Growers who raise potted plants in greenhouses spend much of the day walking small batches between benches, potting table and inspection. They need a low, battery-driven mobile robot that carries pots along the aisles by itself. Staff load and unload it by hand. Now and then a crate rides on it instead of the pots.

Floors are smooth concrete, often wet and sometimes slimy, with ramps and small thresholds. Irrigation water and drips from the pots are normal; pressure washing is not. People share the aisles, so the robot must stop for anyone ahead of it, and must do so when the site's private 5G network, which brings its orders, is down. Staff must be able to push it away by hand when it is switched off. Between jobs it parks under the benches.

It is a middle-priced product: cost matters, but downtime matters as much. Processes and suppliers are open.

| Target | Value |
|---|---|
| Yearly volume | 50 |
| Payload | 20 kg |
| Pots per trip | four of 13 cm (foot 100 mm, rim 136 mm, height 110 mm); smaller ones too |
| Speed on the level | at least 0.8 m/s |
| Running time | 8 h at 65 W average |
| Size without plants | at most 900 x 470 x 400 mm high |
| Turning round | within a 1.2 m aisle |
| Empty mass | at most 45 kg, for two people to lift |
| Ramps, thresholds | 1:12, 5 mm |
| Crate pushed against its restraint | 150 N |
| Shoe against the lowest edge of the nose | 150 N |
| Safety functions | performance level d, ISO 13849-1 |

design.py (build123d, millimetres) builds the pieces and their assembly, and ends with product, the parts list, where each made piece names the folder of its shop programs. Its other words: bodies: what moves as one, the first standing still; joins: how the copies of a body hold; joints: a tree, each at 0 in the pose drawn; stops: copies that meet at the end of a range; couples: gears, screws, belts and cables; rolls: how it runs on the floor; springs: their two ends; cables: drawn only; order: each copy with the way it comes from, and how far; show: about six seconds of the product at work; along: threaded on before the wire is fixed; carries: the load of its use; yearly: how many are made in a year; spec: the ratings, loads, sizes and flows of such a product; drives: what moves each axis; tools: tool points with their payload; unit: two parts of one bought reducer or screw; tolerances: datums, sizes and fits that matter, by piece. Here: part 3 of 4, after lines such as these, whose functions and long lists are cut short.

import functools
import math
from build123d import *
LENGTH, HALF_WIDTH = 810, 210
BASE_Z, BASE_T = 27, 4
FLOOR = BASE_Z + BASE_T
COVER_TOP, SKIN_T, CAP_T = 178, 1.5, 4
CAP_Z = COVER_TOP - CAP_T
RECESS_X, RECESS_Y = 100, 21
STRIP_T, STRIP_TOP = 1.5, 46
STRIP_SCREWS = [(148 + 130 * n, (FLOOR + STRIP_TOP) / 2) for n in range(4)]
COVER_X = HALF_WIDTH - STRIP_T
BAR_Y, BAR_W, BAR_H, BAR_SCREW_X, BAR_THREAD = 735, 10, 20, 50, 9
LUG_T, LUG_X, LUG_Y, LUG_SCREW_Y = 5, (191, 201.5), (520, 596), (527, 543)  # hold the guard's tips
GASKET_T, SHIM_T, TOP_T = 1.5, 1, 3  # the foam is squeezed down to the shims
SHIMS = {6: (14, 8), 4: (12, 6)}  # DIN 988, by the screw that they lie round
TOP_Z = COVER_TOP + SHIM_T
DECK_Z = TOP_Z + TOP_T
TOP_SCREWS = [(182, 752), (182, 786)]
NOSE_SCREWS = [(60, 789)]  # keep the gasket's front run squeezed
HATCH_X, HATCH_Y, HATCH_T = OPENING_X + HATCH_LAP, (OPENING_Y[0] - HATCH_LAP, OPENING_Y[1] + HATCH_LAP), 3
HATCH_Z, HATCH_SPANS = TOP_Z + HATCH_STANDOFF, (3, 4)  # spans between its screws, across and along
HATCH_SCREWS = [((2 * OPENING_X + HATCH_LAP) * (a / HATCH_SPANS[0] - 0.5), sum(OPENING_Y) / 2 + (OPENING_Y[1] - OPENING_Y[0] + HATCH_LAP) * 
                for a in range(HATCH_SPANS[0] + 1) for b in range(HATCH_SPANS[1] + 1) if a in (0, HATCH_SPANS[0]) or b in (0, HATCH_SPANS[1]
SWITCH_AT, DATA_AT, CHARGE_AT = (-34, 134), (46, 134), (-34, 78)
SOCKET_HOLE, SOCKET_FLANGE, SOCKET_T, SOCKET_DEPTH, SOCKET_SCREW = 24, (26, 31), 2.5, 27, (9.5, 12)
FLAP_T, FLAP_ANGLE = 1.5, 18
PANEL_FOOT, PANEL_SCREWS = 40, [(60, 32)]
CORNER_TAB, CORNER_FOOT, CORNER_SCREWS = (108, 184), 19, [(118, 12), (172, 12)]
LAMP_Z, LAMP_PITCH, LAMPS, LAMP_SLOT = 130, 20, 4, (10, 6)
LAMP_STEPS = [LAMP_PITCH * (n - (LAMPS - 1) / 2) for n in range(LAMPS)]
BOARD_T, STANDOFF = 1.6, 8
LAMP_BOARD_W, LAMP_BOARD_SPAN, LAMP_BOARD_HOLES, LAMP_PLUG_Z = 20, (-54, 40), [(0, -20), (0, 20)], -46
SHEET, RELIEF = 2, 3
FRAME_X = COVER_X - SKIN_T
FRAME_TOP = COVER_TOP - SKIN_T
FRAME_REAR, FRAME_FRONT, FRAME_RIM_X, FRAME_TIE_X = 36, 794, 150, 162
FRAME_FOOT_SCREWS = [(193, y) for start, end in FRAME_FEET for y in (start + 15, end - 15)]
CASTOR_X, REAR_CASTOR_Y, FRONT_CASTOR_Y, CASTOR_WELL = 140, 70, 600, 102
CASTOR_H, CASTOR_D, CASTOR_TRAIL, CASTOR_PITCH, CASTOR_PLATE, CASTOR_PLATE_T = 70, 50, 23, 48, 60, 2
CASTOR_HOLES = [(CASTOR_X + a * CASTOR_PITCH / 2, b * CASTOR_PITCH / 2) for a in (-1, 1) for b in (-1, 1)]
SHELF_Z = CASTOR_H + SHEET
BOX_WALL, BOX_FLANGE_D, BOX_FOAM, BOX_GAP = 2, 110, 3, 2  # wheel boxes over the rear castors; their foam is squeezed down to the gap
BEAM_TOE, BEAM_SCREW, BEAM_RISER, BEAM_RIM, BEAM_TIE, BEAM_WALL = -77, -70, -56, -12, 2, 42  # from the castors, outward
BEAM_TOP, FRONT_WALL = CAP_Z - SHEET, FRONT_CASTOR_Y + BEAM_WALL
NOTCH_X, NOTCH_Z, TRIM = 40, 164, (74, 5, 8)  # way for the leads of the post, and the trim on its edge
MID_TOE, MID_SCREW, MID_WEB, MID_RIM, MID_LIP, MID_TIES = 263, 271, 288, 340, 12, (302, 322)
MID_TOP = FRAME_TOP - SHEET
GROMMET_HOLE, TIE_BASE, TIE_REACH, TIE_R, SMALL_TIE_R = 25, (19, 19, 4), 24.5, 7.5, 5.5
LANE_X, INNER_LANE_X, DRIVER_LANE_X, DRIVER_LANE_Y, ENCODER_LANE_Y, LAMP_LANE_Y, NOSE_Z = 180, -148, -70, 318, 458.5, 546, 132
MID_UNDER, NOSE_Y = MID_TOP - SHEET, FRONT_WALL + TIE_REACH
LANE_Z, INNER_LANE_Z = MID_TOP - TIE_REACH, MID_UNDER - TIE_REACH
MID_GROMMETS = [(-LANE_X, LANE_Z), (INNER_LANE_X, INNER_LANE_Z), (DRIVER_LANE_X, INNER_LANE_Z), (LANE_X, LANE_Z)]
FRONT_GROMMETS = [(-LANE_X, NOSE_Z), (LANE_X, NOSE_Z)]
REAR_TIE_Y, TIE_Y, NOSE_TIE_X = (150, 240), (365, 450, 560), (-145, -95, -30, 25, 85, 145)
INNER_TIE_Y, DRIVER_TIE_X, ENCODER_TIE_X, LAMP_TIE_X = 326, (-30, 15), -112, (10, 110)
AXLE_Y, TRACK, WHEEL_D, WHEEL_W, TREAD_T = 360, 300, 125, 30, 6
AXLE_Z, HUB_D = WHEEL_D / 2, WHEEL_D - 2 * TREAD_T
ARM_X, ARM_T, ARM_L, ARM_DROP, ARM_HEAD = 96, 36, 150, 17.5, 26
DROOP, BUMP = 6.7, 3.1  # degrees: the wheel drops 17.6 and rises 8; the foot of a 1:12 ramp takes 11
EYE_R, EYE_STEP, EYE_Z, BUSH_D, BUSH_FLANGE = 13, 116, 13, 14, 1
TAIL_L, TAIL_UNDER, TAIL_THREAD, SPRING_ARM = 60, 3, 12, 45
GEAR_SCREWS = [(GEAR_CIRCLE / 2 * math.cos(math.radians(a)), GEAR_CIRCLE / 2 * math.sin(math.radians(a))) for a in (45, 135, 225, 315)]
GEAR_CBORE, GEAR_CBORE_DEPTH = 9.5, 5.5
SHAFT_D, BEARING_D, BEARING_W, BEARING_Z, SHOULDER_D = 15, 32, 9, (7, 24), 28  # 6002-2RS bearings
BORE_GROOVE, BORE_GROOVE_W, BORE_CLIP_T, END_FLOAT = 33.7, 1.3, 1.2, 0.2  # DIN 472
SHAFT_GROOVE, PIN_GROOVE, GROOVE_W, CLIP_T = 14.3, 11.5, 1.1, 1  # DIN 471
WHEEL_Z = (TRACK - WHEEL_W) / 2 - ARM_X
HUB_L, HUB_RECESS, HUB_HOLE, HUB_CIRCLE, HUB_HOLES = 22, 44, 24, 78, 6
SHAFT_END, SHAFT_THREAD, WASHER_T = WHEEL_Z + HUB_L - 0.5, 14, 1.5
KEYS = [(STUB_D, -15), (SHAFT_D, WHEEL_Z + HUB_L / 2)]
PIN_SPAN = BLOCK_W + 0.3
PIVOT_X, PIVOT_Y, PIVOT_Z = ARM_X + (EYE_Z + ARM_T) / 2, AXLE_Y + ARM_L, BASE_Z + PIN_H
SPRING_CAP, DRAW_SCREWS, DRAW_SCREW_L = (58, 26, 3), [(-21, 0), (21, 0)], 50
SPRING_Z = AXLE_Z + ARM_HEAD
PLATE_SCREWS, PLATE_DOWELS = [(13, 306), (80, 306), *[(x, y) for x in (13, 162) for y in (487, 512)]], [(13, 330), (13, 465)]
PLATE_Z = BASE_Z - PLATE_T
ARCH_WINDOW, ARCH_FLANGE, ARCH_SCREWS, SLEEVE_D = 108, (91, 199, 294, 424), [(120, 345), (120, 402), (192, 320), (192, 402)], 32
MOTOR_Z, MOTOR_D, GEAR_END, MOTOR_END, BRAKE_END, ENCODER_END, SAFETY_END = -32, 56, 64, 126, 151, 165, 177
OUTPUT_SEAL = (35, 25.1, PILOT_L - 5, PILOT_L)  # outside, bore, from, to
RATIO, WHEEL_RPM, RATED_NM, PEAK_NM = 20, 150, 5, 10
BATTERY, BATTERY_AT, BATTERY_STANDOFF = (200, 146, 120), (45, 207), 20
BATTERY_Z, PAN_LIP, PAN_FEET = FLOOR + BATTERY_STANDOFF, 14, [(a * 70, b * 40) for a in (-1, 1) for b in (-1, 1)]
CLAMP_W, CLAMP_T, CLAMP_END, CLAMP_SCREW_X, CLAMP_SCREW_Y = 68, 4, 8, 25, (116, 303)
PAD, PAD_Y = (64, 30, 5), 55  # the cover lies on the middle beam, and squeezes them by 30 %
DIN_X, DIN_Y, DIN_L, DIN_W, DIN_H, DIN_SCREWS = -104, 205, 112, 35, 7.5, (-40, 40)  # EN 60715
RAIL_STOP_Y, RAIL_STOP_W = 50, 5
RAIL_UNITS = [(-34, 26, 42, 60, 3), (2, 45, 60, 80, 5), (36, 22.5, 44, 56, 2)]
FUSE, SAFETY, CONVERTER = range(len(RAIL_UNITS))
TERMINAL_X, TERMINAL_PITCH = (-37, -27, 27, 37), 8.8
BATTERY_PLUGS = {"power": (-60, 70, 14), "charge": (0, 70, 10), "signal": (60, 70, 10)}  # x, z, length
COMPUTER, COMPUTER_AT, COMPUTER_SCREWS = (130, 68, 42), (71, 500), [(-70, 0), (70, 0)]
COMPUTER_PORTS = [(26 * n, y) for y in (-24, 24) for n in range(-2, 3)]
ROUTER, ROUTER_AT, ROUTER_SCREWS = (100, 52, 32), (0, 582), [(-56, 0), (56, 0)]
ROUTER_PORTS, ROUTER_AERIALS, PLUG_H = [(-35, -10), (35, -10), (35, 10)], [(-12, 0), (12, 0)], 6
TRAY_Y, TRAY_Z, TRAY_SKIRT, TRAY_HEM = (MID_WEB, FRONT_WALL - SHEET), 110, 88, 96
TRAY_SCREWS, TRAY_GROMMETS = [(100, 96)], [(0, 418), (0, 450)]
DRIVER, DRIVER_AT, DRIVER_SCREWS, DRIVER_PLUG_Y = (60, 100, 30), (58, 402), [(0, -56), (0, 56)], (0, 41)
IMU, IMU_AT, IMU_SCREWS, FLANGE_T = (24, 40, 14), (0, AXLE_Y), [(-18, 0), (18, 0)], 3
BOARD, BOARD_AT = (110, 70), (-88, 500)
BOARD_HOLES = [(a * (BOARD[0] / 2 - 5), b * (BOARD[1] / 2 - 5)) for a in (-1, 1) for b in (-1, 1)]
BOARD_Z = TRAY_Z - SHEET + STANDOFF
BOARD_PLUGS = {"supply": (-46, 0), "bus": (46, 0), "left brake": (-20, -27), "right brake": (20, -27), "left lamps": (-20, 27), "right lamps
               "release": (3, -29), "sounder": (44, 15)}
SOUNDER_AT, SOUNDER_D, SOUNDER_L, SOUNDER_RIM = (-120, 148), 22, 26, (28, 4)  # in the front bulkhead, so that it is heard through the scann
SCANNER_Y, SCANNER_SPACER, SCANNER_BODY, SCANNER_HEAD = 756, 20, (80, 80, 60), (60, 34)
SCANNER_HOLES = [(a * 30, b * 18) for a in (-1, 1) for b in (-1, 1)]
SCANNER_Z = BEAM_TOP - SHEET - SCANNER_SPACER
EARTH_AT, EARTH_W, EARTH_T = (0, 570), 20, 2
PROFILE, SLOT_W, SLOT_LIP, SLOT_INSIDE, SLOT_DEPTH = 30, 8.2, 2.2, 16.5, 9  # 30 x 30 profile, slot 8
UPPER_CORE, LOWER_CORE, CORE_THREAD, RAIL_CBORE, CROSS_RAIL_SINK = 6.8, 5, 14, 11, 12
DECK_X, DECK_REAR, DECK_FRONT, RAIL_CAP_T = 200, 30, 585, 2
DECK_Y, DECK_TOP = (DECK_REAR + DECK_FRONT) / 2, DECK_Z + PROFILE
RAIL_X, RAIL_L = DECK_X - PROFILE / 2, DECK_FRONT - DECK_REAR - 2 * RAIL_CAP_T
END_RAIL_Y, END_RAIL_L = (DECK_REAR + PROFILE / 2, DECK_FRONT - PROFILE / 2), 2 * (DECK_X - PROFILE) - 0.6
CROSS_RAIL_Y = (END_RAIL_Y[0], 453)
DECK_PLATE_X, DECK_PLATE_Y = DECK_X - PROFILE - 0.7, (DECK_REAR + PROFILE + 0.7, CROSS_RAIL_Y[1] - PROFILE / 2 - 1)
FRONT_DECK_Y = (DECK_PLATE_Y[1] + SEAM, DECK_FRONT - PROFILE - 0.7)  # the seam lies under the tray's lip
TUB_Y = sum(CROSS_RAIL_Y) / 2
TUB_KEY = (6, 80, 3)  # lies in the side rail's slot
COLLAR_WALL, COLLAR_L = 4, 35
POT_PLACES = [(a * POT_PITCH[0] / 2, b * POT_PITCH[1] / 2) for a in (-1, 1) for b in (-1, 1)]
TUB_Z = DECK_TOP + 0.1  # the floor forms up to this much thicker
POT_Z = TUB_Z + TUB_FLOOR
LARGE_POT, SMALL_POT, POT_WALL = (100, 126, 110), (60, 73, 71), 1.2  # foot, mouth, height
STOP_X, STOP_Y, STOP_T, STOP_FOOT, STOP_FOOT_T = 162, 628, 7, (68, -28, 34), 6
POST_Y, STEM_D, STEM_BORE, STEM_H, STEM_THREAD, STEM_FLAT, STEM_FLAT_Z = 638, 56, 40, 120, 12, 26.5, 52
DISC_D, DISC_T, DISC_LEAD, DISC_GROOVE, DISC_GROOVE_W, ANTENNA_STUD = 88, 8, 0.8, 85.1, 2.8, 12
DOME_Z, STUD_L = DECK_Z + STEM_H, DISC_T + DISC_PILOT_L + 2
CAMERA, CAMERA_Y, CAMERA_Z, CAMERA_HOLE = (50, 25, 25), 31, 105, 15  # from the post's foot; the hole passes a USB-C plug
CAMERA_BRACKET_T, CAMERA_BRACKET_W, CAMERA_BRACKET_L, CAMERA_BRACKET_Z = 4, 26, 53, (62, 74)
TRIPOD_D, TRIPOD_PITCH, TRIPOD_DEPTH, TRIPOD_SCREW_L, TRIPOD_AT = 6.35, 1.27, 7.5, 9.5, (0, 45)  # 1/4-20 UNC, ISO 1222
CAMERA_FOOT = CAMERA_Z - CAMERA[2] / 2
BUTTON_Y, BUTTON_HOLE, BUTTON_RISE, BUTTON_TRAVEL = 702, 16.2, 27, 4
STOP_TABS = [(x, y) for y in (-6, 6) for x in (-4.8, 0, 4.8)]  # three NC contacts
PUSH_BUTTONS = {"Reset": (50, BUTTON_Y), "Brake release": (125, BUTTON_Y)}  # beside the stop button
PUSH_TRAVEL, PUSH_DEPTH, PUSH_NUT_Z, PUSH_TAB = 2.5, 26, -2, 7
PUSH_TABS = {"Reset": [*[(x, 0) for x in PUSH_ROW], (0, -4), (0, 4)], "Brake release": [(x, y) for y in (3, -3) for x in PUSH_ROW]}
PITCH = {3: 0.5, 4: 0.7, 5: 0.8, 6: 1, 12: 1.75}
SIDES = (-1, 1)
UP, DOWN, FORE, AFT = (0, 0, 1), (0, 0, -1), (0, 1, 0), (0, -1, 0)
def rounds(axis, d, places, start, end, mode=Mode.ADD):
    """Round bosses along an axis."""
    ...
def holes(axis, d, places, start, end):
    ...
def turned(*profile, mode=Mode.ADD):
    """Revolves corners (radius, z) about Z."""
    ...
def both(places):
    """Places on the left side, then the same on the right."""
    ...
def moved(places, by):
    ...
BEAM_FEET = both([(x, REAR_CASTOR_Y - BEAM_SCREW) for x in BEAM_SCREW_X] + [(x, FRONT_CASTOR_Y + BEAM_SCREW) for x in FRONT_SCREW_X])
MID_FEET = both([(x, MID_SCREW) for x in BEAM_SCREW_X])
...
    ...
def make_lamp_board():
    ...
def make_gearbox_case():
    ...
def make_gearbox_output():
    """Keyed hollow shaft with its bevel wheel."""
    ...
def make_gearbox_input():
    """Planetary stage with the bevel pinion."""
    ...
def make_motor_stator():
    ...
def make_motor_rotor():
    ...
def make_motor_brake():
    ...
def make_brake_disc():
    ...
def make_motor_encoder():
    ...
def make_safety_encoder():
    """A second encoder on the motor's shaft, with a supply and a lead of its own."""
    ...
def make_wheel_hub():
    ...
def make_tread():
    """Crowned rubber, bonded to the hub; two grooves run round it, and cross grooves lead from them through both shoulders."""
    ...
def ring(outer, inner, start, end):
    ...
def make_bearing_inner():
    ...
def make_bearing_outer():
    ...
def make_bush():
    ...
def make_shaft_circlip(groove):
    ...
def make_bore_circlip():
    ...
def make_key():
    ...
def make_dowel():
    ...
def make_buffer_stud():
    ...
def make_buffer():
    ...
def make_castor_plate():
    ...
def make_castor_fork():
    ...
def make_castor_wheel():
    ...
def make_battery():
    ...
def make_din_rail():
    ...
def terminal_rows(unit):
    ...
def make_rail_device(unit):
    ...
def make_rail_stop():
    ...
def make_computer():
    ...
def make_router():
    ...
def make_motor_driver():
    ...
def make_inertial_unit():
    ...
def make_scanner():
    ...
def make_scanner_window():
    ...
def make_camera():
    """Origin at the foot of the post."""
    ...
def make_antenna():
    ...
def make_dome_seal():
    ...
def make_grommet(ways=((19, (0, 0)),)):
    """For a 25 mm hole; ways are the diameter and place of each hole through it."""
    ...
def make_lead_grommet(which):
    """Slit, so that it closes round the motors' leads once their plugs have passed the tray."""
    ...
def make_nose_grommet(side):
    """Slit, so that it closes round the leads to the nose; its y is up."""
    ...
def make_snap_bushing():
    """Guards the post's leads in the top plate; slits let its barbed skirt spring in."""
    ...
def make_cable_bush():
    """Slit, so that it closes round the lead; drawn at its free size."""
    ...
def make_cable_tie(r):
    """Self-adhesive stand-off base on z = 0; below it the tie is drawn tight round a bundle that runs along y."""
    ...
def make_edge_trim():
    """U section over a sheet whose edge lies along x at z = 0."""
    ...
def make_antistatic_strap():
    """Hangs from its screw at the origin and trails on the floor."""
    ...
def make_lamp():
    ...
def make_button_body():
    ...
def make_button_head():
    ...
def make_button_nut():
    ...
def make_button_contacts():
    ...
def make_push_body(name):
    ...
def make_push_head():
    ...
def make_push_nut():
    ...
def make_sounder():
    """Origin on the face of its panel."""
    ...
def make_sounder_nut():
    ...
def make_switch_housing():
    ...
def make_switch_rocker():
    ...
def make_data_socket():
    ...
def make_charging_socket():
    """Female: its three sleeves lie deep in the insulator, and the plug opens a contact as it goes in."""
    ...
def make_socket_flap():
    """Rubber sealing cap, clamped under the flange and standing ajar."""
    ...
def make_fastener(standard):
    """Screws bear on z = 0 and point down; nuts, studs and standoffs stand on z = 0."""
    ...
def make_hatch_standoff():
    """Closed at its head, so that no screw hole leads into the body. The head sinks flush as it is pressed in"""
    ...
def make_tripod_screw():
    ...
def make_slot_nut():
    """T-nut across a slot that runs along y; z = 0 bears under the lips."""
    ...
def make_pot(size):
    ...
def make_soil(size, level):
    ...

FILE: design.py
def leaf(length):
    """An arched blade along x, its stalk at the origin."""
    with BuildPart() as blade:
        with BuildSketch(Plane.XY.offset(-length)):
            with BuildLine():
                Spline((-2, 0), (0.1 * length, 0.2 * length), (0.4 * length, 0.29 * length), (0.75 * length, 0.16 * length), (length, 0))
                mirror(about=Plane.XZ)
            make_face()
        extrude(amount=1.5 * length)
        holes("y", 2.4 * length - 1, [(0, -1.2 * length)], -length, length)
        rounds("y", 2.4 * length + 1, [(0, -1.2 * length)], -length, length, Mode.INTERSECT)
    return blade.part


def make_plant(size, level, height, leaves, longest):
    """A young pepper plant: leaves in a spiral, the lower ones hanging further out."""
    with BuildPart() as plant:
        turned((0, level - 20), (0.03 * size[0], level - 20), (0.03 * size[0], level + 5), (1.6, level + height), (0, level + height))
        for n in range(leaves):
            age = 1 - n / (leaves - 1)
            turn, reach = 137.5 * n + 20, longest * (0.25 + 0.4 * age)
            node = Vector(0, 0, level + height * (0.97 - 0.62 * age**2))
            tip = node + Vector(reach, 0, 0.45 * reach).rotate(Axis.Z, turn)
            add(Solid.make_cylinder(1.1, (tip - node).length + 1, Plane(node, z_dir=tip - node)))
            add(Pos(tip) * Rot(0, 0, turn) * Rot(0, 10 + 35 * math.sin(2.4 * age), 0) * leaf(longest * (0.55 + 0.45 * math.sin(2.9 * age))))
    return plant.part


# ================================================================ places
def seat(at, facing):
    return Location(Plane(at, z_dir=facing))


def seats(places, z, facing):
    return [seat((x, y, z), facing) for x, y in places]


def on_panel(at, out=0):
    return Location(Plane((at[0], RECESS_Y - out, at[1]), x_dir=(1, 0, 0), z_dir=AFT))


def on_side(side, x, places, facing):
    return [seat((side * x, y, z), (side * facing, 0, 0)) for y, z in places]


def flipped(x, y, z):
    return Pos(x, y, z) * Rot(180, 0, 0)


def of_side(side, places):
    return [(side * x, y) for x, y in places]


DRIVES = [Location(Plane((side * ARM_X, AXLE_Y, AXLE_Z), x_dir=FORE, z_dir=(side, 0, 0))) for side in SIDES]
EYES = [drive * Pos(*arm_eye(side)) for side, drive in zip(SIDES, DRIVES)]
PINS = [eye * Pos(0, 0, PIVOT_X - ARM_X) for eye in EYES]
BEARINGS = [drive * Pos(0, 0, z) for drive in DRIVES for z in BEARING_Z]
BUFFERS = [seat((x, y, z), way) for x, y in SPRINGS for z, way in ((AXLE_Z - TAIL_UNDER, UP), (SPRING_Z, DOWN))]
CASTOR_PLACES = both([(CASTOR_X, REAR_CASTOR_Y), (CASTOR_X, FRONT_CASTOR_Y)])
CASTORS = [Pos(x, y, CASTOR_H) * Rot(0, 0, 180) for x, y in CASTOR_PLACES]
LAMP_BOARDS = [Location(lamp_plane(side, LAMP_TAB - SHEET + STANDOFF)) for side in SIDES]
POST, BUTTON, SCANNER = Pos(0, POST_Y, DECK_Z), Pos(0, BUTTON_Y, DECK_Z), flipped(0, SCANNER_Y, SCANNER_Z)
RAIL_ENDS = [seat((side * RAIL_X, DECK_Y + end * RAIL_L / 2, DECK_Z + PROFILE / 2), (0, end, 0)) for side in SIDES for end in SIDES]
CROSS_RAIL_SCREWS = both([(RAIL_X, y) for y in CROSS_RAIL_Y])
POTS = [Pos(x, TUB_Y + y, POT_Z) for x, y in POT_PLACES]
DEVICES = [Pos(DIN_X, DIN_Y + y, FLOOR + DIN_H) for y, *_ in RAIL_UNITS]
GROMMETS = [seat((x, MID_WEB, z), FORE) for x, z in MID_GROMMETS]
SOUNDER = seat((SOUNDER_AT[0], FRONT_WALL, SOUNDER_AT[1]), FORE)
NOSE_GROMMETS = [Location(Plane((x, FRONT_WALL, z), x_dir=(-1, 0, 0), z_dir=FORE)) for x, z in FRONT_GROMMETS]
# Every tie: the sheet that it is stuck to, and its place.
NOSE_TIES = [("Front beam-1", Location(Plane((x, FRONT_WALL, NOSE_Z), x_dir=UP, z_dir=AFT))) for x in NOSE_TIE_X]
TIES = {
    "Cable tie": [*[("Left side frame-1", Pos(-LANE_X, y, MID_TOP)) for y in TIE_Y], *NOSE_TIES[:-1],
                  *[("Middle beam-1", Pos(x, DRIVER_LANE_Y, MID_UNDER) * Rot(0, 0, 90)) for x in DRIVER_TIE_X]],
    "Small cable tie": [("Left side frame-1", Pos(-LANE_X, REAR_TIE_Y[0], MID_TOP)), *[("Right side frame-1", Pos(LANE_X, y, MID_TOP)) for y in REAR_TIE_Y + TIE_Y], NOSE_TIES[-1],
                        ("Middle beam-1", Pos(INNER_LANE_X, INNER_TIE_Y, MID_UNDER)),
                        *[("Electronics tray-1", flipped(x, y, TRAY_Z) * Rot(0, 0, 90)) for x, y in [(ENCODER_TIE_X, ENCODER_LANE_Y), *[(x, LAMP_LANE_Y) for x in LAMP_TIE_X]]]],
}
PUSHES = {name: Pos(*at, DECK_Z) for name, at in PUSH_BUTTONS.items()}
SOCKET_PLACES = moved(DATA_SCREWS, DATA_AT) + moved(CHARGE_SCREWS, CHARGE_AT)


def tray_seats(inset, facing):
    """On the lines of the screws through the tray's two skirts, inset from their outer faces; facing 1 is inward."""
    return [seat((x, y + way * inset, z), (0, way * facing, 0)) for y, way in zip(TRAY_Y, (1, -1)) for x, z in both(TRAY_SCREWS)]


def beam_nuts(castor_y, way):
    return {"M5": seats(both([(FRAME_TIE_X, castor_y + way * BEAM_TIE)]), BEAM_TOP - SHEET, DOWN),
            "M6": seats(both(moved(CASTOR_HOLES, (0, castor_y))), SHELF_Z, UP)}

def frame_nuts(side):
    rails = of_side(side, RAIL_SCREWS)
    return {"M4": on_side(side, FRAME_X - SHEET, STRIP_SCREWS, -1) + seats(of_side(side, TOP_SCREWS), BEAM_TOP, DOWN),
            "M5": seats(of_side(side, FRAME_FOOT_SCREWS), FLOOR + SHEET, UP),
            "M6": seats(rails[:1], BEAM_TOP, DOWN) + seats(rails[1:], MID_TOP, DOWN),
            "M3": [Location(lamp_plane(side, LAMP_TAB - SHEET)) * Pos(*at) for at in LAMP_BOARD_HOLES]}


# Self-clinching nuts, studs and standoffs (M3: under boards), by the sheet that they are pressed into.
CLINCHED = {
    "Base plate-1": {"M4": seats(DIN_FEET, BASE_Z, DOWN) + seats([EARTH_AT], FLOOR, UP), "M5": seats(both(PLATE_SCREWS), FLOOR, UP), "stud": seats(BEAM_FEET + MID_FEET, BASE_Z, UP)},
    "Left side frame-1": frame_nuts(-1),
    "Right side frame-1": frame_nuts(1),
    "Rear beam-1": beam_nuts(REAR_CASTOR_Y, -1),
    "Front beam-1": beam_nuts(FRONT_CASTOR_Y, 1),
    "Middle beam-1": {"M4": seats(both(MID_BEAM_TIES), MID_UNDER, DOWN), "M5": seats(SPRING_CAP_SCREWS + CLAMP_NUTS, MID_UNDER, DOWN)},
    "Electronics tray-1": {"M4": tray_seats(SHEET, 1) + seats(DEVICE_FEET + both(ARCH_SCREWS), TRAY_Z - SHEET, DOWN),
                           "M3": seats(moved(BOARD_HOLES, BOARD_AT), TRAY_Z - SHEET, UP)},
    "Scanner bracket-1": {"M4": seats(both(SCANNER_TIES), BEAM_TOP - SHEET, DOWN)},
    "Left corner wall-1": {"M4": seats(of_side(-1, CORNER_SCREWS), FLOOR + SKIN_T, UP)},
    "Right corner wall-1": {"M4": seats(CORNER_SCREWS, FLOOR + SKIN_T, UP)},
    "Rear panel-1": {"M4": seats(both(PANEL_SCREWS), FLOOR + SKIN_T, UP), "M6": seats(REAR_RAIL_SCREWS, FRAME_TOP, DOWN)},
    "Front cap-1": {"M4": seats(both(NOSE_SCREWS), CAP_Z, DOWN)},
    "Top plate-1": {"M4": seats(both(STOP_FEET), TOP_Z, DOWN), "M6": seats(FRONT_RAIL_SCREWS, TOP_Z, DOWN)},
    "Battery shelf-1": {"foot": seats(BATTERY_FEET, BATTERY_Z, DOWN)},
}
CLINCH_NAMES = {"M3": "Board standoff", "M4": "Clinch nut M4", "M5": "Clinch nut M5", "M6": "Clinch nut M6", "stud": "Beam stud", "foot": "Battery standoff"}
CLINCH_STANDARDS = {"M3": f"STANDOFF M3x{STANDOFF}", "M4": "CLINCH M4", "M5": "CLINCH M5", "M6": "CLINCH M6", "stud": "STUD M5x15", "foot": f"STANDOFF M4x{BATTERY_STANDOFF}"}
HOSTS = {name: [host for host, nuts in CLINCHED.items() for _ in nuts.get(size, ())] for size, name in CLINCH_NAMES.items()}

# Every fastener: its standard and its places.
FASTENERS = {
    **{name: (CLINCH_STANDARDS[size], [place for nuts in CLINCHED.values() for place in nuts.get(size, ())]) for size, name in CLINCH_NAMES.items()},
    "Beam nut": ("ISO10511 M5", seats(BEAM_FEET, FLOOR + SHEET, UP)),
    "Middle beam nut": ("ISO10511 M5", seats(MID_FEET, FLOOR + SHEET, UP)),
    "Side frame screw": ("ISO7380 M5x10", seats(both(FRAME_FOOT_SCREWS), BASE_Z, DOWN) + seats(both(BEAM_TIES), CAP_Z, UP)),
    "Middle tie screw": ("ISO7380 M4x8", seats(both(MID_BEAM_TIES), FRAME_TOP, UP)),
    "Guard screw": ("ISO7380 M5x10", seats(BAR_FEET, BASE_Z, DOWN)),
    "Guard lug screw": ("ISO7380 M4x10", seats(both(LUG_SCREWS), BASE_Z, DOWN)),
    "Pillar foot screw": ("ISO7380 M5x12", seats(TONGUE_PILLARS, BASE_Z, DOWN)),
    "Pillar head screw": ("ISO7380 M5x10", seats(TONGUE_PILLARS, SHELF_Z, UP)),
    "Castor screw": ("ISO7380 M6x12", seats(both([at for y in (REAR_CASTOR_Y, FRONT_CASTOR_Y) for at in moved(CASTOR_HOLES, (0, y))]), CASTOR_H - CASTOR_PLATE_T, DOWN)),
    "Pivot block screw": ("ISO7380 M6x16", seats(both(BLOCK_FEET), PLATE_Z, DOWN)),
    "Drive plate screw": ("ISO7380 M5x12", seats(both(PLATE_SCREWS), PLATE_Z, DOWN)),
    "Gearbox screw": ("ISO4762 M5x40", [drive * Pos(x, y, ARM_T - GEAR_CBORE_DEPTH) for drive in DRIVES for x, y in GEAR_SCREWS]),
    "Wheel screw": ("ISO7380 M6x12", [drive * Pos(0, 0, WHEEL_Z + HUB_L + WASHER_T) for drive in DRIVES]),
    "Spring seat screw": ("ISO7380 M6x12", seats(SPRINGS, MID_TOP + SPRING_CAP[2], UP)),
    "Spring cap screw": (f"ISO7380 M5x{DRAW_SCREW_L}", seats(SPRING_CAP_SCREWS, MID_TOP + SPRING_CAP[2], UP)),
    "Electronics tray screw": ("ISO7380 M4x8", tray_seats(-SHEET, -1)),
    "Wheel housing screw": ("ISO7380 M4x8", seats(both(ARCH_SCREWS), TRAY_Z + FLANGE_T, UP)),
    "Device screw": ("ISO7380 M4x8", seats(DEVICE_FEET, TRAY_Z + FLANGE_T, UP)),
    "Mounting rail screw": ("ISO7380 M4x8", seats(DIN_FEET, FLOOR + 1, UP)),
    "Antistatic strap screw": ("ISO7380 M4x12", seats([EARTH_AT], BASE_Z - EARTH_T, DOWN)),
    "Battery shelf screw": ("ISO7380 M4x12", seats(BATTERY_FEET, BASE_Z, DOWN)),
    "Battery post screw": ("ISO7380 M5x12", seats(BATTERY_POSTS, CASTOR_H, DOWN)),
    "Battery cover screw": ("ISO7380 M5x12", seats(BATTERY_POSTS + CLAMP_NUTS, MID_TOP + CLAMP_T, UP)),
    "Board screw": ("ISO7380 M3x8", seats(moved(BOARD_HOLES, BOARD_AT), BOARD_Z + BOARD_T, UP)),
    "Lamp board screw": ("ISO7380 M3x8", [board * Pos(*at, BOARD_T) for board in LAMP_BOARDS for at in LAMP_BOARD_HOLES]),
    "Scanner screw": ("ISO7380 M5x30", seats(moved(SCANNER_HOLES, (0, SCANNER_Y)), BEAM_TOP, UP)),
    "Scanner bracket screw": ("ISO7380 M4x8", seats(both(SCANNER_TIES), CAP_Z, UP)),
    "Strip screw": ("ISO7380 M4x8", [place for side in SIDES for place in on_side(side, HALF_WIDTH, STRIP_SCREWS, 1)]),
    "Rear cover screw": ("ISO7380 M4x8", seats(both(CORNER_SCREWS + PANEL_SCREWS), BASE_Z, DOWN)),
    "Socket screw": ("ISO7380 M3x12", [on_panel(at, SOCKET_T + FLAP_T * (n > 1)) for n, at in enumerate(SOCKET_PLACES)]),
    "Socket nut": ("ISO10511 M3", [seat((x, RECESS_Y + SKIN_T, z), FORE) for x, z in SOCKET_PLACES]),
    "Top plate screw": ("ISO7380 M4x16", seats(both(TOP_SCREWS), DECK_Z, UP)),
    "Nose screw": ("ISO7380 M4x12", seats(both(NOSE_SCREWS), DECK_Z, UP)),
    "Hatch screw": ("ISO7380 M4x8", seats(HATCH_SCREWS, HATCH_Z + HATCH_T, UP)),
    "Load stop screw": ("ISO7380 M4x12", seats(both(STOP_FEET), DECK_Z + STOP_FOOT_T, UP)),
    "Post screw": ("ISO7380 M4x12", seats(moved(STEM_HOLES, (0, POST_Y)), TOP_Z, DOWN)),
    "Antenna base screw": ("ISO7380 M4x16", seats(moved(STEM_HOLES, (0, POST_Y)), DOME_Z + DISC_T, UP)),
    "Dome insert": ("INSERT M3x5", seats(moved(DOME_HOLES, (0, POST_Y)), DOME_Z + DISC_T, DOWN)),
    "Dome screw": ("ISO7380 M3x12", seats(moved(DOME_HOLES, (0, POST_Y)), DOME_Z, DOWN)),
    "Camera bracket screw": ("ISO7380 M4x10", [POST * seat((0, STEM_FLAT + CAMERA_BRACKET_T, z), FORE) for z in CAMERA_BRACKET_Z]),
    "Rail screw": ("ISO4762 M6x35", seats(both(RAIL_SCREWS) + REAR_RAIL_SCREWS + FRONT_RAIL_SCREWS, DECK_TOP - SLOT_DEPTH, UP)),
    "Rail cap screw": ("ISO7380 M6x12", [end * Pos(0, 0, RAIL_CAP_T) for end in RAIL_ENDS]),
    "Cross rail screw": ("ISO4762 M6x25", seats(CROSS_RAIL_SCREWS, DECK_TOP + PROFILE - CROSS_RAIL_SINK, UP)),
}
PATCHED = ("Strip screw", "Board screw", "Lamp board screw", "Dome screw", "Load stop screw", "Wheel housing screw", "Hatch screw", "Cross rail screw",
           "Battery cover screw", "Spring cap screw", "Drive plate screw")


def label(name):
    """Screws are locked: with adhesive, near plastics and where service undoes them with a dry nylon patch, at the sockets by their nuts."""
    if not name.endswith("screw") or name == "Socket screw":
        return name
    return f"{name}, nylon patch" if name in PATCHED else f"{name}, thread lock"


def fasteners(name):
    standard, places = FASTENERS[name]
    return at_each(places, make_fastener(standard))


def at_each(places, piece):
    return [place * piece for place in places]


if __name__ == "__main__":
    assembly = Compound(children=[
        make_base_plate(),  # Base plate-1
        make_left_side_frame(),  # Left side frame-1
        make_right_side_frame(),  # Right side frame-1
        Pos(0, REAR_CASTOR_Y, 0) * Rot(0, 0, 180) * make_rear_beam(),  # Rear beam-1
        Pos(0, FRONT_CASTOR_Y, 0) * make_front_beam(),  # Front beam-1
        make_middle_beam(),  # Middle beam-1
        *at_each([Pos(x, y, FLOOR) for x, y in TONGUE_PILLARS], make_tongue_pillar()),  # Tongue pillar
        *at_each(CASTORS, make_castor_plate()),  # Castor plate
        *at_each(CASTORS, make_castor_fork()),  # Castor fork
        *at_each(CASTORS, make_castor_wheel()),  # Castor wheel
        *at_each([Pos(x, y, 0) for x, y in REAR_CASTORS], make_castor_box()),  # Castor box
        *at_each([Pos(x, y, FLOOR + BOX_GAP - BOX_FOAM) for x, y in REAR_CASTORS], make_castor_box_gasket()),  # Castor box gasket
        *at_each([Pos(0, 0, BASE_Z) * Rot(0, 180, 0), Pos(0, 0, PLATE_Z)], make_drive_plate()),  # Drive plate
        *at_each([Pos(x, y, PLATE_Z) for x, y in both(PLATE_DOWELS)], make_dowel()),  # Drive plate dowel
        *at_each([Pos(side * PIVOT_X, PIVOT_Y, BASE_Z) for side in SIDES], make_pivot_block()),  # Pivot block
        *at_each([Pos(x, y, PLATE_Z + 0.5) for x, y in both(DOWELS)], make_dowel()),  # Pivot block dowel
        *at_each(PINS, make_pivot_pin()),  # Pivot pin
        *at_each([pin * Rot(turn, 0, 0) * Pos(0, 0, PIN_SPAN / 2) for pin in PINS for turn in (180, 0)], make_shaft_circlip(PIN_GROOVE)),  # Pin circlip
        DRIVES[0] * make_left_swing_arm(),  # Left swing arm-1
        DRIVES[1] * make_right_swing_arm(),  # Right swing arm-1
        *at_each([eye * place for eye in EYES for place in (flipped(0, 0, EYE_Z), Pos(0, 0, ARM_T))], make_bush()),  # Pivot bush
        *at_each(BEARINGS, make_bearing_outer()),  # Wheel bearing outer
        *at_each(BEARINGS, make_bearing_inner()),  # Wheel bearing inner
        *at_each([drive * Pos(0, 0, BEARING_Z[0] + BEARING_W) for drive in DRIVES], make_bearing_spacer()),  # Bearing spacer
        *at_each([drive * Pos(0, 0, BEARING_Z[0] - END_FLOAT - BORE_CLIP_T) for drive in DRIVES], make_bore_circlip()),  # Bore circlip
        *at_each([drive * Pos(0, 0, BEARING_Z[0] - CLIP_T) for drive in DRIVES], make_shaft_circlip(SHAFT_GROOVE)),  # Shaft circlip
        *at_each(DRIVES, make_wheel_shaft()),  # Wheel shaft
        *at_each([drive * Location(key_plane(*key)) for drive in DRIVES for key in KEYS], make_key()),  # Key
        *at_each([drive * Pos(0, 0, WHEEL_Z) for drive in DRIVES], make_wheel_hub()),  # Wheel hub
        *at_each([drive * Pos(0, 0, WHEEL_Z) for drive in DRIVES], make_tread()),  # Tread
        *at_each([drive * Pos(0, 0, WHEEL_Z + HUB_L) for drive in DRIVES], ring(25, 6.4, 0, WASHER_T)),  # Wheel washer
        *at_each(DRIVES, make_gearbox_case()),  # Gearbox case
        *at_each(DRIVES, make_gearbox_output()),  # Gearbox output
        *at_each(DRIVES, ring(*OUTPUT_SEAL)),  # Gearbox lip seal
        *at_each(DRIVES, make_gearbox_input()),  # Gearbox input
        *at_each(DRIVES, make_motor_stator()),  # Motor stator
        *at_each(DRIVES, make_motor_rotor()),  # Motor rotor
        *at_each(DRIVES, make_motor_brake()),  # Motor brake
        *at_each(DRIVES, make_brake_disc()),  # Brake disc
        *at_each(DRIVES, make_motor_encoder()),  # Motor encoder
        *at_each(DRIVES, make_safety_encoder()),  # Safety encoder
        *at_each(BUFFERS, make_buffer_stud()),  # Buffer stud
        *at_each(BUFFERS, make_buffer()),  # Buffer
        *at_each([Pos(x, y, SPRING_Z) for x, y in SPRINGS], make_spring()),  # Spring
        *at_each([Pos(x, y, MID_TOP) for x, y in SPRINGS], make_spring_seat()),  # Spring seat
        *at_each([Pos(x, y, MID_TOP) for x, y in SPRINGS], make_spring_cap()),  # Spring cap
        make_electronics_tray(),  # Electronics tray-1
        make_left_wheel_housing(),  # Left wheel housing-1
        make_right_wheel_housing(),  # Right wheel housing-1
        Pos(*TRAY_GROMMETS[0], TRAY_Z) * make_lead_grommet(0),  # Motor lead grommet-1
        Pos(*TRAY_GROMMETS[1], TRAY_Z) * make_lead_grommet(1),  # Signal lead grommet-1
        *at_each([Pos(x, y, TRAY_Z) for x, y in both([DRIVER_AT])], make_motor_driver()),  # Motor driver
        Pos(*IMU_AT, TRAY_Z) * make_inertial_unit(),  # Inertial unit-1
        Pos(*BOARD_AT, BOARD_Z) * make_interface_board(),  # Interface board-1
        Pos(*BATTERY_AT, BATTERY_Z - SHEET) * make_battery_shelf(),  # Battery shelf-1
        Pos(*BATTERY_AT, BATTERY_Z) * make_battery(),  # Battery-1
        *at_each([Pos(x, y, SHELF_Z) for x, y in BATTERY_POSTS], make_battery_post()),  # Battery post
        *at_each([Pos(*BATTERY_AT, MID_TOP - PAD[2]) * Pos(0, end * PAD_Y, 0) for end in SIDES], make_battery_pad()),  # Battery pad
        Pos(BATTERY_AT[0], 0, MID_TOP) * make_battery_cover(),  # Battery cover-1
        Pos(DIN_X, DIN_Y, FLOOR) * make_din_rail(),  # Mounting rail-1
        DEVICES[FUSE] * make_rail_device(FUSE),  # Fuse holder-1
        DEVICES[SAFETY] * make_rail_device(SAFETY),  # Safety controller-1
        DEVICES[CONVERTER] * make_rail_device(CONVERTER),  # Converter-1
        *at_each([Pos(DIN_X, DIN_Y + end * RAIL_STOP_Y, FLOOR + DIN_H) for end in SIDES], make_rail_stop()),  # End clamp
        Pos(*COMPUTER_AT, TRAY_Z) * make_computer(),  # Computer-1
        Pos(*ROUTER_AT, TRAY_Z) * make_router(),  # Router-1
        *at_each(GROMMETS, make_grommet()),  # Grommet
        NOSE_GROMMETS[0] * make_nose_grommet(-1),  # Left nose grommet-1
        NOSE_GROMMETS[1] * make_nose_grommet(1),  # Right nose grommet-1
        *at_each([place for _, place in TIES["Cable tie"]], make_cable_tie(TIE_R)),  # Cable tie
        *at_each([place for _, place in TIES["Small cable tie"]], make_cable_tie(SMALL_TIE_R)),  # Small cable tie
        Pos(0, FRONT_WALL - SHEET / 2, NOTCH_Z) * make_edge_trim(),  # Edge trim-1
        SOUNDER * make_sounder(),  # Sounder-1
        SOUNDER * make_sounder_nut(),  # Sounder nut-1
        *at_each(LAMP_BOARDS, make_lamp_board()),  # Lamp board
        *at_each([board * Pos(0, z, BOARD_T) for board in LAMP_BOARDS for z in LAMP_STEPS], make_lamp()),  # Corner lamp
        Pos(0, SCANNER_Y, BEAM_TOP) * make_scanner_bracket(),  # Scanner bracket-1
        *at_each([Pos(x, SCANNER_Y + y, SCANNER_Z) for x, y in SCANNER_HOLES], ring(10, 5.3, 0, SCANNER_SPACER)),  # Scanner spacer
        SCANNER * make_scanner(),  # Laser scanner-1
        SCANNER * make_scanner_window(),  # Scanner window-1
        Pos(*EARTH_AT, BASE_Z) * make_antistatic_strap(),  # Antistatic strap-1
        make_guard(),  # Guard-1
        Pos(0, BAR_Y, FLOOR) * make_guard_bar(),  # Guard bar-1
        *at_each([Pos(0, 0, FLOOR + LUG_T) * Rot(0, 180, 0), Pos(0, 0, FLOOR)], make_guard_lug()),  # Guard lug
        make_left_side_cover(),  # Left side cover-1
        make_right_side_cover(),  # Right side cover-1
        *at_each([Pos(side * (COVER_X + STRIP_T / 2), 0, 0) for side in SIDES], make_edge_strip()),  # Edge strip
        make_left_corner_wall(),  # Left corner wall-1
        make_right_corner_wall(),  # Right corner wall-1
        make_left_corner_cap(),  # Left corner cap-1
        make_right_corner_cap(),  # Right corner cap-1
        make_rear_panel(),  # Rear panel-1
        on_panel(SWITCH_AT) * make_switch_housing(),  # Main switch housing-1
        on_panel(SWITCH_AT) * make_switch_rocker(),  # Main switch rocker-1
        on_panel(DATA_AT) * make_data_socket(),  # Network socket-1
        on_panel(CHARGE_AT) * make_charging_socket(),  # Charging socket-1
        on_panel(CHARGE_AT) * make_socket_flap(),  # Socket flap-1
        make_front_cover(),  # Front cover-1
        make_front_cap(),  # Front cap-1
        make_top_gasket(),  # Top gasket-1
        *at_each(seats(SHIM_PLACES[6], COVER_TOP, UP), ring(*SHIMS[6], 0, SHIM_T)),  # Large shim
        *at_each(seats(SHIM_PLACES[4], COVER_TOP, UP), ring(*SHIMS[4], 0, SHIM_T)),  # Small shim
        make_top_plate(),  # Top plate-1
        *at_each(seats(HATCH_SCREWS, TOP_Z, UP), make_hatch_standoff()),  # Hatch standoff
        make_hatch_gasket(),  # Hatch gasket-1
        make_hatch(),  # Hatch-1
        POST * make_snap_bushing(),  # Snap bushing-1
        *at_each([Pos(side * STOP_X, STOP_Y, DECK_Z) for side in SIDES], make_load_stop()),  # Load stop
        POST * make_post_stem(),  # Post stem-1
        POST * Pos(0, 0, STEM_H) * make_antenna_base(),  # Antenna base-1
        POST * Pos(0, 0, STEM_H + DISC_T / 2) * make_dome_seal(),  # Dome seal-1
        POST * Pos(0, 0, STEM_H + DISC_T) * make_antenna(),  # Antenna-1
        POST * Pos(0, 0, STEM_H) * make_antenna_dome(),  # Antenna dome-1
        POST * seat((0, STEM_FLAT, CAMERA_Z), FORE) * make_cable_bush(),  # Cable bush-1
        POST * make_camera_bracket(),  # Camera bracket-1
        POST * make_camera(),  # Depth camera-1
        POST * flipped(*TRIPOD_AT, CAMERA_FOOT - CAMERA_BRACKET_T) * make_tripod_screw(),  # Camera screw, thread lock-1
        BUTTON * make_button_body(),  # Emergency stop body-1
        BUTTON * make_button_head(),  # Emergency stop head-1
        BUTTON * make_button_nut(),  # Emergency stop nut-1
        BUTTON * make_button_contacts(),  # Emergency stop contacts-1
        PUSHES["Reset"] * make_push_body("Reset"),  # Reset button body-1
        PUSHES["Reset"] * make_push_head(),  # Reset button head-1
        PUSHES["Reset"] * Pos(0, 0, -TOP_T - PUSH_NUT_Z) * make_push_nut(),  # Reset button nut-1
        PUSHES["Brake release"] * make_push_body("Brake release"),  # Brake release button body-1
        PUSHES["Brake release"] * make_push_head(),  # Brake release button head-1
        PUSHES["Brake release"] * Pos(0, 0, -TOP_T - PUSH_NUT_Z) * make_push_nut(),  # Brake release button nut-1
        Pos(0, sum(DECK_PLATE_Y) / 2, DECK_Z) * make_deck_plate(),  # Deck plate-1
        Pos(0, sum(FRONT_DECK_Y) / 2, DECK_Z) * make_front_deck_plate(),  # Front deck plate-1
        *at_each([Pos(side * RAIL_X, DECK_Y, DECK_Z + PROFILE / 2) * Rot(0, 0, 90) for side in SIDES], make_side_rail()),  # Side rail
        Pos(0, END_RAIL_Y[0], DECK_Z + PROFILE / 2) * make_end_rail(),  # End rail-1
        Pos(0, END_RAIL_Y[1], DECK_Z + PROFILE / 2) * make_front_rail(),  # Front rail-1
        *at_each(RAIL_ENDS, make_rail_cap()),  # Rail cap
        *at_each([Pos(x, y, DECK_TOP - SLOT_LIP) for x, y in CROSS_RAIL_SCREWS], make_slot_nut()),  # Slot nut
        *at_each([Pos(0, y, DECK_TOP + PROFILE / 2) * Rot(0, 0, turn) for y, turn in zip(CROSS_RAIL_Y, (0, 180))], make_cross_rail()),  # Cross rail

        Pos(0, TUB_Y, TUB_Z) * make_tray(),  # Tray-1
        *at_each([Pos(side * RAIL_X, TUB_Y, DECK_TOP - TUB_KEY[2]) for side in SIDES], make_tray_key()),  # Tray key
        *at_each(POTS, make_pot_collar()),  # Pot collar
        Pos(0, TUB_Y, POT_Z + COLLAR_L) * make_tray_lid(),  # Tray lid-1
        *at_each(POTS[1:3], make_pot(LARGE_POT)),  # Large pot
        *at_each(POTS[1:3], make_soil(LARGE_POT, 98)),  # Large pot soil
        *at_each([POTS[1] * Rot(0, 0, 150), POTS[2]], make_plant(LARGE_POT, 98, 215, 15, 85)),  # Pepper plant
        POTS[3] * make_pot(SMALL_POT),  # Small pot-1
        POTS[3] * make_soil(SMALL_POT, 69),  # Small pot soil-1
        POTS[3] * make_plant(SMALL_POT, 69, 185, 6, 45),  # Seedling-1
        *fasteners("Board standoff"),  # Board standoff
        *fasteners("Clinch nut M4"),  # Clinch nut M4
        *fasteners("Clinch nut M5"),  # Clinch nut M5
        *fasteners("Clinch nut M6"),  # Clinch nut M6
        *fasteners("Beam stud"),  # Beam stud
        *fasteners("Battery standoff"),  # Battery standoff
        *fasteners("Beam nut"),  # Beam nut
        *fasteners("Middle beam nut"),  # Middle beam nut
        *fasteners("Side frame screw"),  # Side frame screw, thread lock
        *fasteners("Middle tie screw"),  # Middle tie screw, thread lock
        *fasteners("Guard screw"),  # Guard screw, thread lock
        *fasteners("Guard lug screw"),  # Guard lug screw, thread lock
        *fasteners("Pillar foot screw"),  # Pillar foot screw, thread lock
        *fasteners("Pillar head screw"),  # Pillar head screw, thread lock
        *fasteners("Castor screw"),  # Castor screw, thread lock
        *fasteners("Pivot block screw"),  # Pivot block screw, thread lock
        *fasteners("Drive plate screw"),  # Drive plate screw, nylon patch
        *fasteners("Gearbox screw"),  # Gearbox screw, thread lock
        *fasteners("Wheel screw"),  # Wheel screw, thread lock
        *fasteners("Spring seat screw"),  # Spring seat screw, thread lock
        *fasteners("Spring cap screw"),  # Spring cap screw, nylon patch
        *fasteners("Electronics tray screw"),  # Electronics tray screw, thread lock
        *fasteners("Wheel housing screw"),  # Wheel housing screw, nylon patch
        *fasteners("Device screw"),  # Device screw, thread lock
        *fasteners("Mounting rail screw"),  # Mounting rail screw, thread lock
        *fasteners("Antistatic strap screw"),  # Antistatic strap screw, thread lock
        *fasteners("Battery shelf screw"),  # Battery shelf screw, thread lock
        *fasteners("Battery post screw"),  # Battery post screw, thread lock
        *fasteners("Battery cover screw"),  # Battery cover screw, nylon patch
        *fasteners("Board screw"),  # Board screw, nylon patch
        *fasteners("Lamp board screw"),  # Lamp board screw, nylon patch
        *fasteners("Scanner screw"),  # Scanner screw, thread lock
        *fasteners("Scanner bracket screw"),  # Scanner bracket screw, thread lock
        *fasteners("Strip screw"),  # Strip screw, nylon patch
        *fasteners("Rear cover screw"),  # Rear cover screw, thread lock
        *fasteners("Socket screw"),  # Socket screw
        *fasteners("Socket nut"),  # Socket nut
        *fasteners("Top plate screw"),  # Top plate screw, thread lock
        *fasteners("Nose screw"),  # Nose screw, thread lock
        *fasteners("Hatch screw"),  # Hatch screw, nylon patch
        *fasteners("Load stop screw"),  # Load stop screw, nylon patch
        *fasteners("Post screw"),  # Post screw, thread lock
        *fasteners("Antenna base screw"),  # Antenna base screw, thread lock
        *fasteners("Dome insert"),  # Dome insert
        *fasteners("Dome screw"),  # Dome screw, nylon patch
        *fasteners("Camera bracket screw"),  # Camera bracket screw, thread lock
        *fasteners("Rail screw"),  # Rail screw, thread lock
        *fasteners("Rail cap screw"),  # Rail cap screw, thread lock
        *fasteners("Cross rail screw"),  # Cross rail screw, nylon patch
    ])


# ================================================================ the product
def copies(name, *numbers):
    return [f"{name}-{n}" for n in numbers]


def made(material, finish, *names, **more):
    return {name: {"folder": name.lower().replace(" ", "_"), "material": material, "finish": finish, **more} for name in names}


def bought(name, material, finish, grams, **more):
    return {"bought": name, "material": material, "finish": finish, "grams": grams, **more}


def threads(d, places, start, end, male=False, pitch=None):
    return [{"male": male, "d": d, "pitch": pitch or PITCH[d], "from": [x, y, start], "to": [x, y, end]} for x, y in places]


def put(names, way=None, travel=60, **more):
    step = {"put": [names] if isinstance(names, str) else list(names), **more}
    return {**step, "from": list(way), "travel": travel} if way else step


def group(name, *steps):
    return {"group": name, "steps": list(steps)}


def fit(name, numbers=None):
    """Steps that put fasteners in, each along its own axis."""
    standard, places = FASTENERS[name]
    ways = {}
    for n in numbers or range(1, len(places) + 1):
        axis = Plane(places[n - 1]).z_dir * (-1 if standard.startswith(("STANDOFF", "STUD")) else 1)
        ways.setdefault(tuple(round(v, 4) + 0 for v in axis), []).append(f"{label(name)}-{n}")
    return [put(names, way, int(standard.partition("x")[2] or (2 if "CLINCH" in standard else 9)) + 3) for way, names in ways.items()]


def clinched(sheet):
    """Steps that press a sheet's nuts, studs and standoffs in."""
    return [step for name, hosts in HOSTS.items() if sheet in hosts for step in fit(name, [n + 1 for n, host in enumerate(hosts) if host == sheet])]


def with_nuts(sheet):
    return [put(sheet), *clinched(sheet)]


def tied(sheet, way):
    """The step that sticks a sheet's cable ties on."""
    return put([f"{name}-{n}" for name, ties in TIES.items() for n, (host, _) in enumerate(ties, 1) if host == sheet], way, 10)


HANDS = list(zip((1, 2), SIDES, ("left", "right")))
CASTOR_NAMES = [f"{hand} {end} castor" for hand in ("left", "right") for end in ("rear", "front")]
GEAR_MOTOR_PARTS = ("Gearbox case", "Gearbox output", "Gearbox lip seal", "Gearbox input", "Motor stator", "Motor rotor", "Motor brake", "Brake disc", "Motor encoder", "Safety encoder")
GEAR_MOTOR = (f"right-angle planetary gearbox {RATIO}:1 with brushless motor 24 V 100 W 3000 rpm 0.32 N m, spring brake 0.5 N m, encoder 4096 steps "
              "and separate two-channel sin/cos safety encoder PL d, IP65, with fixed leads and angled power outlet")
DRIVE_WHEEL = "drive wheel 125 x 30 for wet floors, grooved NBR tread 70 Shore A on an aluminium centre, bore 15 H7 with keyway 5, 100 kg"
BEARING = "deep groove ball bearing 6002-2RS, 15 x 32 x 9"
PUSH_BUTTON = "panel push button 16 mm, momentary, flush, 3 A"
PUSH_KINDS = {"Reset": f"{PUSH_BUTTON}, lit 24 V", "Brake release": f"{PUSH_BUTTON}, 2-pole changeover"}
CASTOR = "swivel castor 50 x 20, 70 high, plate 60 x 60, rubber, 40 kg"
BUFFER = "rubber foot with stud 15 x 10, M4 x 10, 9 kg"
STOP_BUTTON = "emergency stop button for a 16 mm hole, head 30, twist release, 3 NC"
PANEL_SOUNDER = f"sealed panel sounder for a {SOUNDER_D} mm hole, 5 V 30 mA, 85 dB, IP67, with fixed lead"
SWITCH = "snap-in rocker switch 25 x 31, 2-pole, 16 A"
LASER_SCANNER = "safety laser scanner 270 degrees, 24 V 6 W, 8 switched fields"
RAIL_DEVICES = ["Fuse holder-1", "Safety controller-1", "Converter-1"]
LARGE_SHIMS, SMALL_SHIMS = (copies(name, *range(1, len(SHIM_PLACES[d]) + 1)) for name, d in (("Large shim", 6), ("Small shim", 4)))
HATCH_STANDOFFS = copies("Hatch standoff", *range(1, len(HATCH_SCREWS) + 1))
WHITE, TEAL = "#dfe1e6 paint", "#0b607c paint"


def arm_of(hand):
    return f"{hand.title()} swing arm-1"


def push_button(name):
    kind, steel = PUSH_KINDS[name], ("stainless steel 304", "stainless steel")
    return {f"{name} button body": bought(kind, *steel, 13.7, threads=threads(16, [(0, 0)], 0, -15, True, 1)), f"{name} button head": bought(kind, *steel, 2.3),
            f"{name} button nut": bought(kind, "nickel brass", "nickel", 2.4, threads=threads(16, [(0, 0)], PUSH_NUT_Z, PUSH_NUT_Z - 3, False, 1))}


def drive_bodies(n, hand):
    pair = (2 * n - 1, 2 * n)
    return {
        f"{hand} arm": [arm_of(hand), *[f"{name}-{n}" for name in ("Bore circlip", "Gearbox case", "Gearbox lip seal", "Motor stator", "Motor brake", "Motor encoder", "Safety encoder")],
                        *[copy for name in ("Pivot bush", "Wheel bearing outer", "Buffer", "Buffer stud") for copy in copies(name, *pair)], *copies(label("Gearbox screw"), *range(4 * n - 3, 4 * n + 1))],
        f"{hand} wheel": [*[f"{name}-{n}" for name in ("Wheel shaft", "Bearing spacer", "Shaft circlip", "Wheel hub", "Tread", "Wheel washer", label("Wheel screw"), "Gearbox output")],
                          *copies("Wheel bearing inner", *pair), *copies("Key", *pair)],
        f"{hand} rotor": [f"{name}-{n}" for name in ("Motor rotor", "Gearbox input", "Brake disc")],
    }


def drive_joints(side, hand):
    return [
        {"name": f"{hand} suspension", "type": "hinge", "on": "frame", "moves": f"{hand} arm", "at": [side * PIVOT_X, PIVOT_Y, PIVOT_Z], "axis": [-1, 0, 0], "range": [-DROOP, BUMP]},
        {"name": f"{hand} wheel", "type": "hinge", "on": f"{hand} arm", "moves": f"{hand} wheel", "at": [side * TRACK / 2, AXLE_Y, AXLE_Z], "axis": [-1, 0, 0]},
        {"name": f"{hand} rotor", "type": "hinge", "on": f"{hand} arm", "moves": f"{hand} rotor", "at": [side * (ARM_X + MOTOR_Z), AXLE_Y + GEAR_END, AXLE_Z], "axis": [0, side, 0]},
    ]


def castor_joints(name, x, y):
    return [
        {"name": f"{name} swivel", "type": "hinge", "on": "frame", "moves": f"{name} fork", "at": [x, y, CASTOR_H], "axis": [0, 0, 1]},
        {"name": name, "type": "hinge", "on": f"{name} fork", "moves": name, "at": [x, y + CASTOR_TRAIL, CASTOR_D / 2], "axis": [-1, 0, 0]},
    ]


def drive_joins(n, hand):
    pair = (2 * n - 1, 2 * n)
    return [
        *[[copy, arm_of(hand), "press"] for copy in copies("Pivot bush", *pair)],
        *[[copy, f"Wheel shaft-{n}", "press"] for copy in copies("Wheel bearing inner", *pair) + copies("Key", *pair)],
        *[[copy, f"Pivot block-{n}", "press"] for copy in copies("Pivot block dowel", *pair)],
        *[[copy, f"Drive plate-{n}", "press"] for copy in copies("Drive plate dowel", *pair)],
        *[[copy, f"Pivot pin-{n}", "snap"] for copy in copies("Pin circlip", *pair)],
        [f"Bore circlip-{n}", arm_of(hand), "snap"], [f"Shaft circlip-{n}", f"Wheel shaft-{n}", "snap"],
    ]


def drive_steps(n, side, hand):
    first, second, out, inward, key_way = 2 * n - 1, 2 * n, (side, 0, 0), (-side, 0, 0), (0, 0, side)
    return [
        group(f"{hand} pivot block", put(f"Pivot block-{n}"), put(copies("Pivot block dowel", first, second), DOWN, 15)),
        group(f"{hand} drive plate", put(f"Drive plate-{n}"), put(copies("Drive plate dowel", first, second), UP, 15)),
        group(f"{hand} drive",
              put(arm_of(hand)), put(f"Pivot bush-{first}", inward, 25), put(f"Pivot bush-{second}", out, 12),
              put([f"Wheel bearing outer-{second}", f"Wheel bearing inner-{second}"], inward, 40), put(f"Wheel shaft-{n}", out, 70), put(f"Bearing spacer-{n}", inward),
              put([f"Wheel bearing outer-{first}", f"Wheel bearing inner-{first}"], inward, 50), put(f"Bore circlip-{n}", inward, 40), put(f"Shaft circlip-{n}", inward, 40),
              put(copies("Key", first, second), key_way, 10),
              put([f"Buffer-{first}", f"Buffer stud-{first}"], DOWN, 15), put([f"Buffer-{second}", f"Buffer stud-{second}"], UP, 15),
              put(f"@{hand} pivot block", FORE, 50), put(f"Pivot pin-{n}", out), put(f"Pin circlip-{first}", inward, 10), put(f"Pin circlip-{second}", out, 10),
              put([f"{name}-{n}" for name in GEAR_MOTOR_PARTS], inward, 40), *fit("Gearbox screw", range(4 * n - 3, 4 * n + 1)),
              put([f"Wheel hub-{n}", f"Tread-{n}"], out, 30), put(f"Wheel washer-{n}", out, 15), *fit("Wheel screw", [n]),
              put(f"@{hand} drive plate", DOWN, 15), *fit("Pivot block screw", (first, second))),
    ]


def castor_steps(*numbers):
    screws = [4 * (n - 1) + k for n in numbers for k in (1, 2, 3, 4)]
    return [*[put([f"Castor {part}-{n}" for part in ("plate", "fork", "wheel")], DOWN, 80) for n in numbers], *fit("Castor screw", screws)]


def side_steps(n, hand):
    lamps = copies("Corner lamp", *range(LAMPS * (n - 1) + 1, LAMPS * n + 1))
    diagonal, title = (SIDES[n - 1], -1, 0), hand.title()
    return [
        group(f"{hand} lamps", put(f"Lamp board-{n}"), put(lamps, diagonal, 8)),
        group(f"{hand} side frame", *with_nuts(f"{title} side frame-1"), put(f"@{hand} lamps", diagonal, 10), *fit("Lamp board screw", (2 * n - 1, 2 * n)),
              tied(f"{title} side frame-1", DOWN)),
        group(f"{hand} corner", put(f"{title} corner wall-1"), put(f"{title} corner cap-1", UP, 10), *clinched(f"{title} corner wall-1")),
    ]


# ================================================================ cables
def cable(d, colour, *corners, start="frame"):
    """A cable along corners, bent to 3.3 diameters at each; its first end lies on the body start."""
    points = [Vector(*corner) for corner in corners]
    ways = [(b - a).normalized() for a, b in zip(points, points[1:])]
    stations = [(points[0], ways[0])]
    for point, before, after in zip(points[1:], ways, ways[1:]):
        reach = d * max(3.3 * math.tan(math.radians(before.get_angle(after)) / 2), 0.6)
        stations += [(point - before * reach, before), (point + after * reach, after)]
    stations.append((points[-1], ways[-1]))
    stations = [station for n, station in enumerate(stations) if n in (0, len(stations) - 1) or min((station[0] - other).length for other in (stations[n - 1][0], points[-1])) > d]
    return {"d": d, "finish": f"{colour} rubber", "through": [[start if n == 0 else "frame", [round(v, 2) for v in at], [round(v, 3) for v in way]] for n, (at, way) in enumerate(stations)]}


def out_of(socket, z):
    """Corners from a socket straight up or down to the height z."""
    return socket, (*socket[:2], z)


def into(socket, z):
    return out_of(socket, z)[::-1]


def lane(side, place, *ys):
    """Corners along a side lane; place is how far inboard of its middle, and how far above it, the lead lies."""
    return [(side * (LANE_X - place[0]), y, LANE_Z + place[1]) for y in ys]


def across_nose(place, *xs):
    return [(x, NOSE_Y - place[0], NOSE_Z + place[1]) for x in xs]


def through_wall(side, place):
    """Corners through a front grommet, and round its outer side."""
    x = side * (LANE_X - place[0])
    return [(x, FRONT_WALL - 24, NOSE_Z + place[1]), *across_nose(place, x)]


def to_nose(side, place):
    """Corners from a side lane's last tie down into the nose."""
    return [*lane(side, place, TIE_Y[-1] + 12), *through_wall(side, place)]


def to_left_lane(socket, place):
    """Corners from a terminal up, and out into the left lane."""
    return [*out_of(socket, LANE_Z + place[1]), *lane(-1, place, socket[1])]


def inner_lane(x, place, *ys):
    """Corners along the inner lane or the drivers' lane, whose middle is at x."""
    return [(x + place[0], y, INNER_LANE_Z + place[1]) for y in ys]


def to_tray_middle(socket, top, place):
    """Corners from a terminal through the inner lane, and round to the tie between the left driver and the interface board."""
    y, z = ENCODER_LANE_Y - place[0], TRAY_Z + TIE_REACH + place[1]
    return [*out_of(socket, top), (socket[0], MID_WEB - 32, top), *inner_lane(INNER_LANE_X, place, MID_WEB - 9, AXLE_Y + 30), (INNER_LANE_X + place[0], y, z)]


def to_driver(socket, place, side, dx):
    """Corners from a terminal through the drivers' lane to a driver's middle plug; the right driver's leads cross under the middle beam's rim."""
    plug, z, y = driver_plug(side, 0, side * dx), INNER_LANE_Z + place[1], DRIVER_LANE_Y - place[0]
    way = [*inner_lane(DRIVER_LANE_X, place, y), (plug[0], y, z)] if side > 0 else inner_lane(DRIVER_LANE_X, place, MID_WEB + 12)
    return [*out_of(socket, z), *inner_lane(DRIVER_LANE_X, place, MID_WEB - 18), *way, (plug[0], MID_RIM + 10, z), (plug[0], plug[1] - 28, 166), *into(plug, 166)]


def terminal(unit, column, row):
    y, _, shoulder, *_ = RAIL_UNITS[unit]
    return DIN_X + TERMINAL_X[column], DIN_Y + y + terminal_rows(unit)[row], FLOOR + DIN_H + shoulder


def battery_plug(name, dx=0):
    x, z, length = BATTERY_PLUGS[name]
    return BATTERY_AT[0] + x + dx, BATTERY_AT[1] - BATTERY[1] / 2 - length, BATTERY_Z + z


def push_tab(name, n):
    return *moved(PUSH_TABS[name], PUSH_BUTTONS[name])[n], DECK_Z - PUSH_DEPTH - PUSH_TAB


def stop_tab(n):
    return *moved(STOP_TABS, (0, BUTTON_Y))[n], DECK_Z - 34


def computer_port(n):
    return *moved(COMPUTER_PORTS, COMPUTER_AT)[n], TRAY_Z + COMPUTER[2] - 1


def router_port(n):
    return *moved(ROUTER_PORTS, ROUTER_AT)[n], TRAY_Z + ROUTER[2] - 1


def driver_plug(side, row, out):
    return side * (DRIVER_AT[0] + out), DRIVER_AT[1] + DRIVER_PLUG_Y[row], TRAY_Z + DRIVER[2] + PLUG_H


def board_plug(name):
    return *moved([BOARD_PLUGS[name]], BOARD_AT)[0], BOARD_Z + BOARD_T


def ahead_of(socket, y):
    """Corners from a socket along the body to y."""
    return socket, (socket[0], y, socket[2])
